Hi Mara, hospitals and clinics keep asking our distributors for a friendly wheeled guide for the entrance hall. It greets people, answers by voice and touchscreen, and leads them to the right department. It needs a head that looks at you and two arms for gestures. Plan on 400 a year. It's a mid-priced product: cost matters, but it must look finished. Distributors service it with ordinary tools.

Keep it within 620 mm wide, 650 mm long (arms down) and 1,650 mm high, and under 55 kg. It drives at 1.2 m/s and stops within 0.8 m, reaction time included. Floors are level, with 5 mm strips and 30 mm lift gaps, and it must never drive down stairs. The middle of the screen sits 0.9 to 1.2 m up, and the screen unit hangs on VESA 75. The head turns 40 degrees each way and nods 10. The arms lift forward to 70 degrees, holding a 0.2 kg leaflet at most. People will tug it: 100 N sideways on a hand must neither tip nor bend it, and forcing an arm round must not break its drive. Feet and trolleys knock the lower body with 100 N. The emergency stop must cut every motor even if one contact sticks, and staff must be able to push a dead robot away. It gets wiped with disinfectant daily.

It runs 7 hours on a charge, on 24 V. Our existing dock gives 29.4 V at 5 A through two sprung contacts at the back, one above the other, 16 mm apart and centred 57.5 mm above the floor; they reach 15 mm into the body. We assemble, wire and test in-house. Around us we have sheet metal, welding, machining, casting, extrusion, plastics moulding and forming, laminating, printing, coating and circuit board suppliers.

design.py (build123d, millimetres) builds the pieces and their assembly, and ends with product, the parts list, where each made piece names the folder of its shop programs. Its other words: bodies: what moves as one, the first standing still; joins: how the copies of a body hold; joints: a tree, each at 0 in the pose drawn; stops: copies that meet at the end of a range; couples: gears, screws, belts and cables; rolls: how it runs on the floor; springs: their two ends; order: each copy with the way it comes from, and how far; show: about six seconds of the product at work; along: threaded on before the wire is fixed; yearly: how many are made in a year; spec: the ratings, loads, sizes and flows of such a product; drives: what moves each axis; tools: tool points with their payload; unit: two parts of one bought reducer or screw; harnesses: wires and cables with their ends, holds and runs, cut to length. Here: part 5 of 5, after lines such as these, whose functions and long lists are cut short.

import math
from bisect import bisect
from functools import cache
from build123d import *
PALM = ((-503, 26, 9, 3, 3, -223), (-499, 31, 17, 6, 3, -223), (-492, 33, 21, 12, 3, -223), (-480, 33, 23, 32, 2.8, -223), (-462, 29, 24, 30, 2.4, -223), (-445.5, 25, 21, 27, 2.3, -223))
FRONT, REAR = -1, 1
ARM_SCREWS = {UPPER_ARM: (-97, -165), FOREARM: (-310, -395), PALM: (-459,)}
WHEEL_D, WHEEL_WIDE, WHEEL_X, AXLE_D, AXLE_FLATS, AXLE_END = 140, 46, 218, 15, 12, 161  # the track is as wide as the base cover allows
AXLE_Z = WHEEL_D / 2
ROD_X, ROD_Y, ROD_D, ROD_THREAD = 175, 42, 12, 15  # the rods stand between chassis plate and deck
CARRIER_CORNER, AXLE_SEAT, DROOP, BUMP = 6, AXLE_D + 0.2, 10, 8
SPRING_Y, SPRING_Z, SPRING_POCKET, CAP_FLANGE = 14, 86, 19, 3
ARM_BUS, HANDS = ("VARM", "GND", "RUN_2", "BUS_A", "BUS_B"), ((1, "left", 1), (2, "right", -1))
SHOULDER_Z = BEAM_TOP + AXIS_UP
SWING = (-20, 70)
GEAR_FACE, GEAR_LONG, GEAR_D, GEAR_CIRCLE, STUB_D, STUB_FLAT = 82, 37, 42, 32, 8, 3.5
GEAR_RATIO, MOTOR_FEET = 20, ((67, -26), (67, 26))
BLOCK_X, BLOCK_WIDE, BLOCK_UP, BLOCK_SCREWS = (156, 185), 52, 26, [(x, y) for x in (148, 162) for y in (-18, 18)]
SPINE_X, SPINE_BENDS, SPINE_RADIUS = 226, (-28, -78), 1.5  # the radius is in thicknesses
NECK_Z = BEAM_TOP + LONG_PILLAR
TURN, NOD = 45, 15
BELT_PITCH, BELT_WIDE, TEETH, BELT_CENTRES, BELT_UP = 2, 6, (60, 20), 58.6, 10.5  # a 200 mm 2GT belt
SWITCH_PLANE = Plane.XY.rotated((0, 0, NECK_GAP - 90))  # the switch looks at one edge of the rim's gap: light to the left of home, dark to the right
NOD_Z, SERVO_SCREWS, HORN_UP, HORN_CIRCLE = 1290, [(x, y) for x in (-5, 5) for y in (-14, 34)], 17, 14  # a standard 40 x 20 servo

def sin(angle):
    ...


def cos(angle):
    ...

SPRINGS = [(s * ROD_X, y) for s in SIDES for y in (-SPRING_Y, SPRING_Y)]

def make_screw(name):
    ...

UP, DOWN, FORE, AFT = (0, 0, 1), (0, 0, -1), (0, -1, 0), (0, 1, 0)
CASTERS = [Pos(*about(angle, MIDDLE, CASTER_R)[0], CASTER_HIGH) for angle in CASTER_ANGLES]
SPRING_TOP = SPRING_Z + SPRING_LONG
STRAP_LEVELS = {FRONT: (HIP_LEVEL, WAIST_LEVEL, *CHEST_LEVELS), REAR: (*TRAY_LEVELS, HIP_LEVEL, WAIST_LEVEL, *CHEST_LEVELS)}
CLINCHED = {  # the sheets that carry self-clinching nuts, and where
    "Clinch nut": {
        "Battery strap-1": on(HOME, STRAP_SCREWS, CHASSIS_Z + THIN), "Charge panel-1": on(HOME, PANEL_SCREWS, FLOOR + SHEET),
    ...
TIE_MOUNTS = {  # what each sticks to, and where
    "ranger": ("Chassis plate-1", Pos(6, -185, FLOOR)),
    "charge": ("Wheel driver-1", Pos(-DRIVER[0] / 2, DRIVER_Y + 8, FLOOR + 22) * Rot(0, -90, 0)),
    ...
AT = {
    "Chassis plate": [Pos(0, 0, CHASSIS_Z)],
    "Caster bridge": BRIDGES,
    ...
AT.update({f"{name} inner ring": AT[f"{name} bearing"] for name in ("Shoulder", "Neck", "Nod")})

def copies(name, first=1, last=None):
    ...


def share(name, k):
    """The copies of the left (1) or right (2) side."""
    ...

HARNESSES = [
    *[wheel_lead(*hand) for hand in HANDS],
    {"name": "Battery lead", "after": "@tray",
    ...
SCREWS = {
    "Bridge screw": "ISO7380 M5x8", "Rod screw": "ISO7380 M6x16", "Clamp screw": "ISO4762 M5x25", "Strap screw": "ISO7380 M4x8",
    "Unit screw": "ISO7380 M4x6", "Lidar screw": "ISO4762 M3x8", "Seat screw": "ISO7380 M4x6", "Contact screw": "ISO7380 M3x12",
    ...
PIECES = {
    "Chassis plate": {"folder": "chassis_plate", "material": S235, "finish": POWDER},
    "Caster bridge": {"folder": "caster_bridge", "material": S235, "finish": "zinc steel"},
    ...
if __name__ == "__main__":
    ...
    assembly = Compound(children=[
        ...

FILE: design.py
        *[at * make_screw(SCREWS["Sensor screw"]) for at in AT["Sensor screw"]],  # Sensor screw
        *[at * make_screw(SCREWS["Seat screw"]) for at in AT["Seat screw"]],  # Seat screw
        *[at * make_screw(SCREWS["Panel screw"]) for at in AT["Panel screw"]],  # Panel screw
        *[at * make_screw(SCREWS["Contact screw"]) for at in AT["Contact screw"]],  # Contact screw
        *[at * make_screw(SCREWS["Cover screw"]) for at in AT["Cover screw"]],  # Cover screw
        *[at * make_screw(SCREWS["Post screw"]) for at in AT["Post screw"]],  # Post screw
        *[at * make_screw(SCREWS["Wall screw"]) for at in AT["Wall screw"]],  # Wall screw
        *[at * make_screw(SCREWS["Hem screw"]) for at in AT["Hem screw"]],  # Hem screw
        *[at * make_screw(SCREWS["Bracket screw"]) for at in AT["Bracket screw"]],  # Bracket screw
        *[at * make_screw(SCREWS["Board screw"]) for at in AT["Board screw"]],  # Board screw
        *[at * make_screw(SCREWS["Motor foot screw"]) for at in AT["Motor foot screw"]],  # Motor foot screw
        *[at * make_screw(SCREWS["Motor screw"]) for at in AT["Motor screw"]],  # Motor screw
        *[at * make_screw(SCREWS["Stepper screw"]) for at in AT["Stepper screw"]],  # Stepper screw
        *[at * make_screw(SCREWS["Block screw"]) for at in AT["Block screw"]],  # Block screw
        *[at * make_screw(SCREWS["Switch screw"]) for at in AT["Switch screw"]],  # Switch screw
        *[at * make_screw(SCREWS["Flange screw"]) for at in AT["Flange screw"]],  # Flange screw
        *[at * make_screw(SCREWS["Arm screw"]) for at in AT["Arm screw"]],  # Arm screw
        *[at * make_screw(SCREWS["Neck screw"]) for at in AT["Neck screw"]],  # Neck screw
        *[at * make_screw(SCREWS["Skirt screw"]) for at in AT["Skirt screw"]],  # Skirt screw
        *[at * make_screw(SCREWS["Small tapping screw"]) for at in AT["Small tapping screw"]],  # Small tapping screw
        *[at * make_screw(SCREWS["Rear cover screw"]) for at in AT["Rear cover screw"]],  # Rear cover screw
        *[at * make_screw(SCREWS["Waist screw"]) for at in AT["Waist screw"]],  # Waist screw
        *[at * make_screw(SCREWS["Chest screw"]) for at in AT["Chest screw"]],  # Chest screw
        *[at * make_screw(SCREWS["Screen screw"]) for at in AT["Screen screw"]],  # Screen screw
        *[at * make_screw(SCREWS["Bezel screw"]) for at in AT["Bezel screw"]],  # Bezel screw
        *[at * make_screw(SCREWS["Yoke screw"]) for at in AT["Yoke screw"]],  # Yoke screw
        *[at * make_screw(SCREWS["Servo screw"]) for at in AT["Servo screw"]],  # Servo screw
        *[at * make_screw(SCREWS["Nod screw"]) for at in AT["Nod screw"]],  # Nod screw
        *[at * make_screw(SCREWS["Camera screw"]) for at in AT["Camera screw"]],  # Camera screw
        *[at * make_screw(SCREWS["Face screw"]) for at in AT["Face screw"]],  # Face screw
        *[at * make_screw(SCREWS["Brow screw"]) for at in AT["Brow screw"]],  # Brow screw
        *[at * make_screw(SCREWS["Head screw"]) for at in AT["Head screw"]],  # Head screw
    ])


# ---------------------------------------------------------------- order of assembly
def put(names, way=None, travel=40, **more):
    step = {"put": [names] if isinstance(names, str) else names, **more}
    return {**step, "from": list(way), "travel": travel} if way else step


def drive(name, first=1, last=None, travel=30):
    """Screws and nuts go in along their own axes; those that share a way share a step."""
    ways = {}
    for copy, at in zip(copies(name, first, last), AT[name][first - 1:]):
        ways.setdefault(tuple(round(v, 5) + 0.0 for v in at.z_axis.direction), []).append(copy)
    return [put(names, way, travel) for way, names in ways.items()]


def aside(name, steps, way, travel):
    return [{"group": name, "steps": steps}, put("@" + name, way, travel)]


NUT_SHEETS = {f"{name}-{k}": sheet for name, sheets in CLINCHED.items() for k, sheet in enumerate((sheet for sheet, places in sheets.items() for _ in places), 1)}


def clinch(sheet):
    """A sheet is laid down and takes its nuts."""
    steps = [put(sheet)]
    for name in CLINCHED:
        own = [k for k, copy in enumerate(copies(name), 1) if NUT_SHEETS[copy] == sheet]
        steps += drive(name, own[0], own[-1], 8) if own else []
    return steps


def caster_unit(k):
    return aside(f"caster {k}", [
        put(f"Caster bridge-{k}"), put([f"Caster {part}-{k}" for part in ("stem", "fork", "wheel")], DOWN, 60), *drive("Caster screw", 4 * k - 3, 4 * k, 10)], DOWN, 90)


def carrier_unit(k, hand):
    bushes = share("Carrier bush", k)
    return aside(f"{hand} carrier unit", [put(f"Wheel carrier-{k}"), put(bushes[::2], DOWN, 70), put(bushes[1::2], DOWN)], UP, 100)


def shoulder_drive(k, hand, s):
    out, back = (s, 0, 0), (-s, 0, 0)
    return [*aside(f"{hand} shoulder drive", [
        put(f"Motor bracket-{k}"), put([f"Gearmotor{part}-{k}" for part in ("", " rotor", " output")], back), *drive("Motor screw", 4 * k - 3, 4 * k),
        put([f"{name}-{k}" for name in ("Slip coupling", "Coupling disc", "Coupling hub")], out), *drive("Coupling screw", 2 * k - 1, 2 * k - 1)], UP, 60),
        *drive("Motor foot screw", 2 * k - 1, 2 * k)]


def arm_unit(k, hand, s):
    """The arm is closed on the bench and takes its bearing block; its shaft then slides into the coupling."""
    out, back = (s, 0, 0), (-s, 0, 0)
    inner, outer = ([f"Shoulder bearing-{n}", f"Shoulder inner ring-{n}"] for n in (2 * k - 1, 2 * k))
    return [
        {"group": f"{hand} bearing block", "steps": [
            put(f"Shoulder block-{k}"), put(inner, back), put(f"Bearing spacer-{k}", out), put(outer, out)]},
        {"group": f"{hand} pinned shaft", "steps": [put(f"Shoulder shaft-{k}"), put(f"Stop pin-{k}", out)]},
        *aside(f"{hand} arm unit", [
            put(f"Arm spine-{k}"), put(f"@{hand} pinned shaft", back), *drive("Flange screw", 4 * k - 3, 4 * k),
            put(f"Upper arm outer-{k}", out, 60), put(f"Upper arm inner-{k}", back, 120), put(f"Forearm inner-{k}", (-s * sin(30), 0, -cos(30)), 80), put(f"Forearm outer-{k}", out, 60),
            put(f"Hand back-{k}", out), put(f"Palm-{k}", back), *drive("Arm screw", 6 * k - 5, 6 * k, 60), put(f"{hand.title()} thumb-1", back),
            put(f"@{hand} bearing block", back, 70), put(f"Vane spacer-{k}", back), put(f"Home vane-{k}", back), *drive("Shaft nut", k, k),
            put(f"Shoulder switch-{k}", UP), *drive("Switch screw", 2 * k - 1, 2 * k)], out, 70),
        *drive("Block screw", 4 * k - 3, 4 * k), *drive("Coupling screw", 2 * k, 2 * k)]


FRONT_STRAPS = len(STRAP_LEVELS[FRONT])
# Machine screws, set screws, pillars and the shaft nuts go in with medium threadlocker; screws that touch ABS have a dry locking patch instead.
# The base is built on a stand, with its wheels hanging. The battery is plugged in last, through the hatch.
ORDER = [
    put("Chassis plate-1"),
    put(copies("Guide rod"), UP), *drive("Rod nut"), put(copies("Droop buffer"), UP, 110),
    *[step for k, hand, _ in HANDS for step in carrier_unit(k, hand)],
    put("Axle bar-1", FORE), *drive("Axle bar screw"),  # tightened while both carriers lie on their buffers, so that the rods line them up
    *[step for k in (1, 2, 3, 4) for step in caster_unit(k)], *drive("Bridge screw"),
    put(copies("Wheel spring"), UP, 70), put(copies("Floor sensor"), UP), *drive("Sensor screw", 1, 8),
    *[put([f"Hub stator-{k}", f"Hub wheel-{k}"], DOWN, 130) for k in (1, 2)], put(copies("Axle clamp"), DOWN, 70), *drive("Clamp screw"),
    put("Wheel driver-1", UP, 60), *drive("Unit screw", 1, 2), *drive("Tie mount", 1, 3, 15), *drive("Tie mount", 9, 11),
    *aside("charge unit", [
        *clinch("Charge panel-1"),
        *aside("contacts", [put("Contact block-1"), put(copies("Contact sleeve"), AFT), put(copies("Dock contact"), AFT), *drive("Contact screw", 1, 4)], AFT, 40),
        *drive("Contact screw", 5), put(["Charge socket-1", "Power button-1"], AFT), *drive("Socket nut"), *drive("Button nut", 1, 1)], UP, 60),
    *drive("Panel screw"), *drive("Cover pillar"), put(copies("Post"), UP), *drive("Post screw", 1, 4),
    *aside("lidar unit", [*clinch("Lidar seat-1"), put("Lidar-1", UP), *drive("Lidar screw"), put("Front ranger-1", FORE), *drive("Ranger screw")], DOWN, 120), *drive("Seat screw"),
    *aside("battery unit", [
        put("Battery tray-1"), put("Battery-1", UP), put("Battery pad-1", UP), *aside("strap", clinch("Battery strap-1"), UP, 110), *drive("Strap screw")], DOWN, 120),
    *drive("Bay screw"), put("Base cover-1", UP, 130), *drive("Cover screw"),
    *aside("deck unit", [
        put("Deck-1"), *aside("slot wall", clinch("Slot wall-1"), DOWN, 40), *drive("Wall screw"), put(copies("Grommet"), UP),
        put(copies("Spring cap"), DOWN), *drive("Rod screw", 1, 4), put("Dock sensor-1", UP), *drive("Sensor screw", 9),
        *[step for k in (1, 2, 3, 4) for step in aside(f"hem tab {k}", clinch(f"Hem bracket-{k}"), UP, 40)], *drive("Hem screw", travel=8)], UP, 70),
    *aside("frame", [
        put("Frame foot-1"), put(copies("Upright"), UP), put(share("Rung", 1), (1, 0, 0)), put(share("Rung", 2), (-1, 0, 0)), put("Shoulder beam-1", UP),
        put(copies("Cross strap", 1, FRONT_STRAPS), FORE), put(copies("Cross strap", FRONT_STRAPS + 1), AFT)], UP, 40),
    *drive("Post screw", 5), *drive("Rod screw", 5), *drive("Tie mount", 4, 7), *drive("Tie mount", 12),
    *aside("front hip tab", clinch("Hip bracket-1"), FORE, 40), *aside("rear hip tab", clinch("Hip bracket-2"), AFT, 40), *drive("Bracket screw", 1, 4),
    *aside("tray", [
        *clinch("Electronics tray-1"), *drive("Board pillar", 1, 6), put("Power board-1", AFT), *drive("Board screw", 1, 6),
        put(["Navigation computer-1", "Router-1", "Loudspeaker-1"], AFT), *drive("Unit screw", 3), *drive("Tie bar")], AFT, 60),
    put("Screen bracket-1", FORE), *drive("Bracket screw", 5),
    *[step for hand in HANDS for step in shoulder_drive(*hand)],
    *drive("Long pillar", 1, 4),
    {"group": "neck spindle", "steps": [put("Neck shaft-1"), put(copies("Yoke pin"), UP), put("Neck pulley-1", DOWN, 50), *drive("Set screw", 1, 1)]},
    *aside("neck drive", [
        put("Neck housing-1"), put(["Neck bearing-1", "Neck inner ring-1"], UP), put(["Neck spacer-1", "Spindle spacer-1"], UP), put(["Neck bearing-2", "Neck inner ring-2"], UP),
        put("Neck plate-1", UP), *drive("Neck screw", 1, 4), put(["Neck motor-1", "Neck rotor-1"], DOWN), *drive("Stepper screw"),
        put("@neck spindle", UP, 60), put("Neck circlip-1", DOWN), put("Motor pulley-1", UP), *drive("Set screw", 2),
        put("Neck belt-1", in_place="wound"),  # the endless belt is looped over hub and pulleys with the motor slid in, then tensioned
        put("Neck switch-1", SWITCH_PLANE.x_dir), *drive("Switch screw", 5)], UP, 60),
    *drive("Neck screw", 5),
    *aside("apron", [put("Skirt front-1"), put(["Apron trim-1", "Sonar bezel-1"], FORE, 60), put(["Sonar-1", *copies("Front seam strip")], AFT), *drive("Small tapping screw", 1, 2)], FORE, 320),
    *aside("skirt back", [put("Skirt rear-1"), *drive("Press nut"), put(copies("Rear seam strip"), FORE)], AFT, 320), *drive("Skirt screw"),
    put("Waist front-1", FORE, 200),
    *aside("waist back", [put("Waist rear-1"), put(["Stop button-1", "Release button-1"], AFT, 60), *drive("Stop nut", travel=40), *drive("Button nut", 2, travel=40)], AFT, 200), *drive("Waist screw", travel=70),
    *[step for hand in HANDS for step in arm_unit(*hand)],
    *aside("bib", [put("Chest front-1"), put("Collar-1", UP, 90)], FORE, 200), *drive("Chest screw", 1, 4, 80),
    {"group": "bezel", "steps": [put("Screen bezel-1"), put(["Display-1", "Bezel camera-1"], AFT), put(copies("Display pad"), AFT)]},
    {"group": "bar", "steps": [put("Microphone bar-1"), {"put": ["Bar microphones-1"], "path": [[0, 3, 0], [0, 0, -30]]}]},
    *aside("screen", [
        put("Screen back-1"), *drive("Screen insert"), put("@bar", UP), *drive("Bezel screw", 7),
        put("Floor camera-1", FORE), put("Screen computer-1", FORE), *drive("Small tapping screw", 3),
        put("@bezel", FORE), *drive("Bezel screw", 1, 6, 40)], FORE, 60),
    *drive("Screen screw"),
    *drive("Board pillar", 7), put("Joint board-1", AFT), *drive("Board screw", 7),
    put("Neck sleeve-1", UP), put(["Servo cheek-1", "Idler cheek-1"], UP), *drive("Yoke screw"),
    put(["Nod servo-1", "Servo horn-1"], path=[[0, 32, 0], [0, 0, 70]]), *drive("Servo screw", 1, 4),
    *aside("brow", [put("Head frame-1"), put("Forehead camera-1", FORE), *drive("Camera screw"), *drive("Tie mount", 8, 8)], FORE, 70), *drive("Servo screw", 5),
    put(copies("Nod pin"), (-1, 0, 0)), put(["Nod bearing-1", "Nod inner ring-1"], (-1, 0, 0)), put("Nod washer-1", (-1, 0, 0)), *drive("Nod screw", travel=40), *drive("Nod nut", travel=8),
    *aside("crown", [*clinch("Crown bracket-1"), *drive("Long pillar", 5), put("Crown microphones-1", UP), *drive("Head screw", 1, 2)], AFT, 120),
    *aside("face", [put("Face shell-1"), put(copies("Eye"), FORE)], FORE, 140), *drive("Face screw"), *drive("Brow screw"),
    put("Head rear-1", AFT, 140), *drive("Head screw", 3, travel=50), *drive("Ear pod"),
    put("Chest rear-1", AFT, 200), *drive("Chest screw", 5, travel=70),
    put("Rear cover-1", AFT, 120), *drive("Rear cover screw"),
]

JOINS = [
    *[[bush, f"Wheel carrier-{k}", "glue"] for k in (1, 2) for bush in share("Carrier bush", k)],  # retaining compound
    *[[buffer, rod, "press"] for buffer, rod in zip(copies("Droop buffer"), copies("Guide rod"))],  # the rubber is stretched over the rod
    ["Battery pad-1", "Battery-1", "glue"], *[[pad, "Display-1", "glue"] for pad in copies("Display pad")],
    *[[mount, base, "glue"] for mount, (base, _) in zip(copies("Tie mount"), TIE_MOUNTS.values())],
    # The frame is MIG welded in a jig.
    *[[upright, plate, "weld"] for upright in copies("Upright") for plate in ("Frame foot-1", "Shoulder beam-1")],
    *[[rung, upright, "weld"] for k in (1, 2) for rung in share("Rung", k) for upright in share("Upright", k)],
    *[[strap, f"Upright-{n + (k >= FRONT_STRAPS)}", "weld"] for k, strap in enumerate(copies("Cross strap")) for n in (1, 3)],
    *[[ring, f"Shoulder block-{k}", "press"] for k in (1, 2) for ring in share("Shoulder bearing", k)],
    *[[nut, sheet, "press"] for nut, sheet in NUT_SHEETS.items()],
    *[[f"Stop pin-{k}", f"Shoulder shaft-{k}", "press"] for k in (1, 2)],
    *[[pin, "Neck shaft-1", "press"] for pin in copies("Yoke pin")],
    ["Nod bearing-1", "Head frame-1", "press"],
    *[[nut, "Skirt rear-1", "press"] for nut in copies("Press nut")],
    *[[insert, "Screen back-1", "press"] for insert in copies("Screen insert")],  # knurled, and melted in with a hot tip
    *[[name, "Skirt front-1", "glue"] for name in ("Apron trim-1", "Sonar bezel-1")],
    *[[name, "Screen bezel-1", "glue"] for name in ("Display-1", "Bezel camera-1")],  # double-sided tape
    *[[strip, f"Skirt {side}-1", "glue"] for side in ("front", "rear") for strip in copies(f"{side.title()} seam strip")],
    *[[eye, "Face shell-1", "glue"] for eye in copies("Eye")],
    *[[pod, shell, "snap"] for pod in copies("Ear pod") for shell in ("Face shell-1", "Head rear-1")],
    *[[name, f"Palm-{k}", "glue"] for k, hand, _ in HANDS for name in (f"{hand.title()} thumb-1", f"Hand back-{k}")],  # solvent cement, on the peg and along the fingers
    ["Bar microphones-1", "Microphone bar-1", "glue"], ["Collar-1", "Chest front-1", "glue"],
]

ARM_PIECES = ("Gearmotor output", "Slip coupling", "Coupling screw", "Shoulder shaft", "Shoulder inner ring", "Bearing spacer", "Vane spacer", "Home vane", "Shaft nut", "Arm spine",
              "Coupling disc", "Coupling hub", "Stop pin", "Flange screw", "Upper arm outer", "Upper arm inner", "Forearm outer", "Forearm inner", "Hand back", "Palm", "Arm screw")
BODIES = {
    "base": ["Chassis plate-1"],
    "axle": [c for name in ("Wheel carrier", "Axle bar", "Axle bar screw", "Carrier bush", "Hub stator", "Axle clamp", "Clamp screw") for c in copies(name)],
    **{f"{hand} wheel": [f"Hub wheel-{k}"] for k, hand, _ in HANDS},
    **{f"caster {part} {k}": [f"Caster {part}-{k}"] for k in (1, 2, 3, 4) for part in ("fork", "wheel")},
    **{f"{hand} arm": [f"{hand.title()} thumb-1", *(c for name in ARM_PIECES for c in share(name, k))] for k, hand, _ in HANDS},
    **{f"{hand} shoulder rotor": [f"Gearmotor rotor-{k}"] for k, hand, _ in HANDS},
    "neck rotor": ["Neck rotor-1", "Motor pulley-1", "Set screw-2"],
    "neck": ["Set screw-1", *copies("Servo screw", 1, 4), *(c for name in (
        "Neck shaft", "Neck inner ring", "Spindle spacer", "Neck circlip", "Neck pulley", "Neck sleeve", "Servo cheek", "Idler cheek", "Yoke pin", "Yoke screw", "Nod servo", "Nod pin",
        "Nod inner ring", "Nod washer", "Nod screw", "Nod nut") for c in copies(name))],
    "head": ["Tie mount-8", *(nut for nut, sheet in NUT_SHEETS.items() if sheet == "Crown bracket-1"), *copies("Servo screw", 5), *copies("Long pillar", 5), *(c for name in (
        "Head frame", "Servo horn", "Nod bearing", "Forehead camera", "Camera screw", "Crown bracket", "Crown microphones", "Head screw", "Face screw", "Brow screw",
        "Face shell", "Head rear", "Eye", "Ear pod") for c in copies(name))],
}
JOINTS = [
    # The floor sets the axle's height against its springs; the droop is used only in a dip.
    {"name": "axle springs", "type": "slide", "on": "base", "moves": "axle", "at": [ROD_X, ROD_Y, AXLE_Z], "axis": UP, "range": [-DROOP, BUMP], "holds_by": "load"},
    *[{"name": f"{hand} wheel", "type": "hinge", "on": "axle", "moves": f"{hand} wheel", "at": [s * WHEEL_X, 0, AXLE_Z], "axis": [1, 0, 0]} for _, hand, s in HANDS],
    *[{"name": f"caster swivel {k}", "type": "hinge", "on": "base", "moves": f"caster fork {k}", "at": list(at.position), "axis": UP} for k, at in enumerate(CASTERS, 1)],
    *[{"name": f"caster wheel {k}", "type": "hinge", "on": f"caster fork {k}", "moves": f"caster wheel {k}", "at": list(at.position), "axis": [1, 0, 0]}
      for k, at in enumerate(AT["Caster wheel"], 1)],
    # The shoulders' range is the controller's. An arm that is forced slips at its clutch until the stop pin meets the end of its slot; every gesture ends at home, which resets the count.
    *[{"name": f"{hand} shoulder", "type": "hinge", "on": "base", "moves": f"{hand} arm", "at": [s * sum(BLOCK_X) / 2, 0, SHOULDER_Z], "axis": [-1, 0, 0], "range": SWING}
      for _, hand, s in HANDS],
    *[{"name": f"{hand} shoulder rotor", "type": "hinge", "on": "base", "moves": f"{hand} shoulder rotor", "at": [s * (GEAR_FACE - GEAR_LONG), 0, SHOULDER_Z], "axis": [-1, 0, 0]}
      for _, hand, s in HANDS],
    {"name": "head turn", "type": "hinge", "on": "base", "moves": "neck", "at": [0, 0, NECK_Z], "axis": UP, "range": [-TURN, TURN]},
    {"name": "neck rotor", "type": "hinge", "on": "base", "moves": "neck rotor", "at": [0, BELT_CENTRES, NECK_Z], "axis": UP},
    {"name": "head nod", "type": "hinge", "on": "neck", "moves": "head", "at": [0, 0, NOD_Z], "axis": [1, 0, 0], "range": [-NOD, NOD]},
]

product = {
    "name": "Hospital guide and reception robot",
    "yearly": 400,
    "pieces": PIECES,
    "bodies": BODIES,
    "joins": JOINS,
    "joints": JOINTS,
    "stops": [{"joint": "axle springs", "at": at, "between": [f"Wheel carrier-{k}", f"{name}-{2 * k}"]}
              for k in (1, 2) for at, name in ((-DROOP, "Droop buffer"), (BUMP, "Spring cap"))],
    "springs": [{"copy": copy, "from": ["axle", [x, y, SPRING_Z]], "to": ["base", [x, y, SPRING_TOP]]}
                for copy, (x, y) in zip(copies("Wheel spring"), SPRINGS)],
    "couples": [{"follows": "neck rotor", "drive": "head turn", "between": ["Motor pulley-1", "Neck pulley-1"], "belt": "Neck belt-1"},
                *[{"follows": f"{hand} shoulder rotor", "drive": f"{hand} shoulder", "ratio": GEAR_RATIO, "between": [f"Gearmotor rotor-{k}", f"Gearmotor output-{k}"], "unit": True}
                  for k, hand, _ in HANDS]],
    "rolls": {"along": FORE, "wheels": [*([f"{hand} wheel", f"Hub wheel-{k}"] for k, hand, _ in HANDS), *([f"caster wheel {k}", f"Caster wheel-{k}"] for k in (1, 2, 3, 4))]},
    "drives": [
        *[{"joint": f"{hand} wheel", "by": [f"Hub stator-{k}", f"Hub wheel-{k}"], "rated": 3, "peak": 8, "speed": 984, "brake": False} for k, hand, _ in HANDS],
        *[{"joint": f"{hand} shoulder", "by": [f"Gearmotor-{k}", f"Gearmotor rotor-{k}"], "rated": 4.5, "peak": 5.5, "speed": 45, "brake": False} for k, hand, _ in HANDS],  # the coupling slips at the peak
        {"joint": "head turn", "by": ["Neck motor-1", "Neck rotor-1"], "rated": 1, "peak": 1.1, "speed": 60, "brake": False},
        {"joint": "head nod", "by": ["Nod servo-1", "Servo horn-1"], "rated": 2, "peak": 2.5, "speed": 40, "brake": False}],
    "tools": [{"on": f"Palm-{k}", "at": [-s * PALM[0][5], 0, SHOULDER_Z + PALM[0][0]], "payload_kg": 0.2} for k, _, s in HANDS],
    "harnesses": HARNESSES,
    "order": ORDER,
    "show": [
        {"move": {"roll": 300}, "seconds": 1},
        {"move": {"head nod": NOD, "left shoulder": 40, "right shoulder": 40}, "seconds": 1},
        {"move": {"head nod": -8, "head turn": -TURN, "left shoulder": -15, "right shoulder": SWING[1]}, "seconds": 1.4},
        {"move": {"head nod": 0, "head turn": TURN, "left shoulder": 60, "right shoulder": 0, "roll": 600}, "seconds": 1.8},
        {"move": {"head turn": 0, "left shoulder": 0, "roll": 900}, "seconds": 1.4}],
    # Mean draw: computers, screen and sensors 49 W with the converters' loss, relays 3, wheel driver 3, steppers 3 (off between gestures), driving 9.
    "spec": {"size": [550, 580, 1500], "grams": 45000, "volts": 24, "watts": 67, "run_hours": 7, "mates": [["Screen back-1", "VESA 75"]],
             "loads": [{"on": "Arm spine-1", "newtons": 100, "way": [1, 0, 0], "at": [SPINE_X, 0, SHOULDER_Z + ARM_SCREWS[PALM][0]]}]},  # a visitor pulls a hand sideways
}
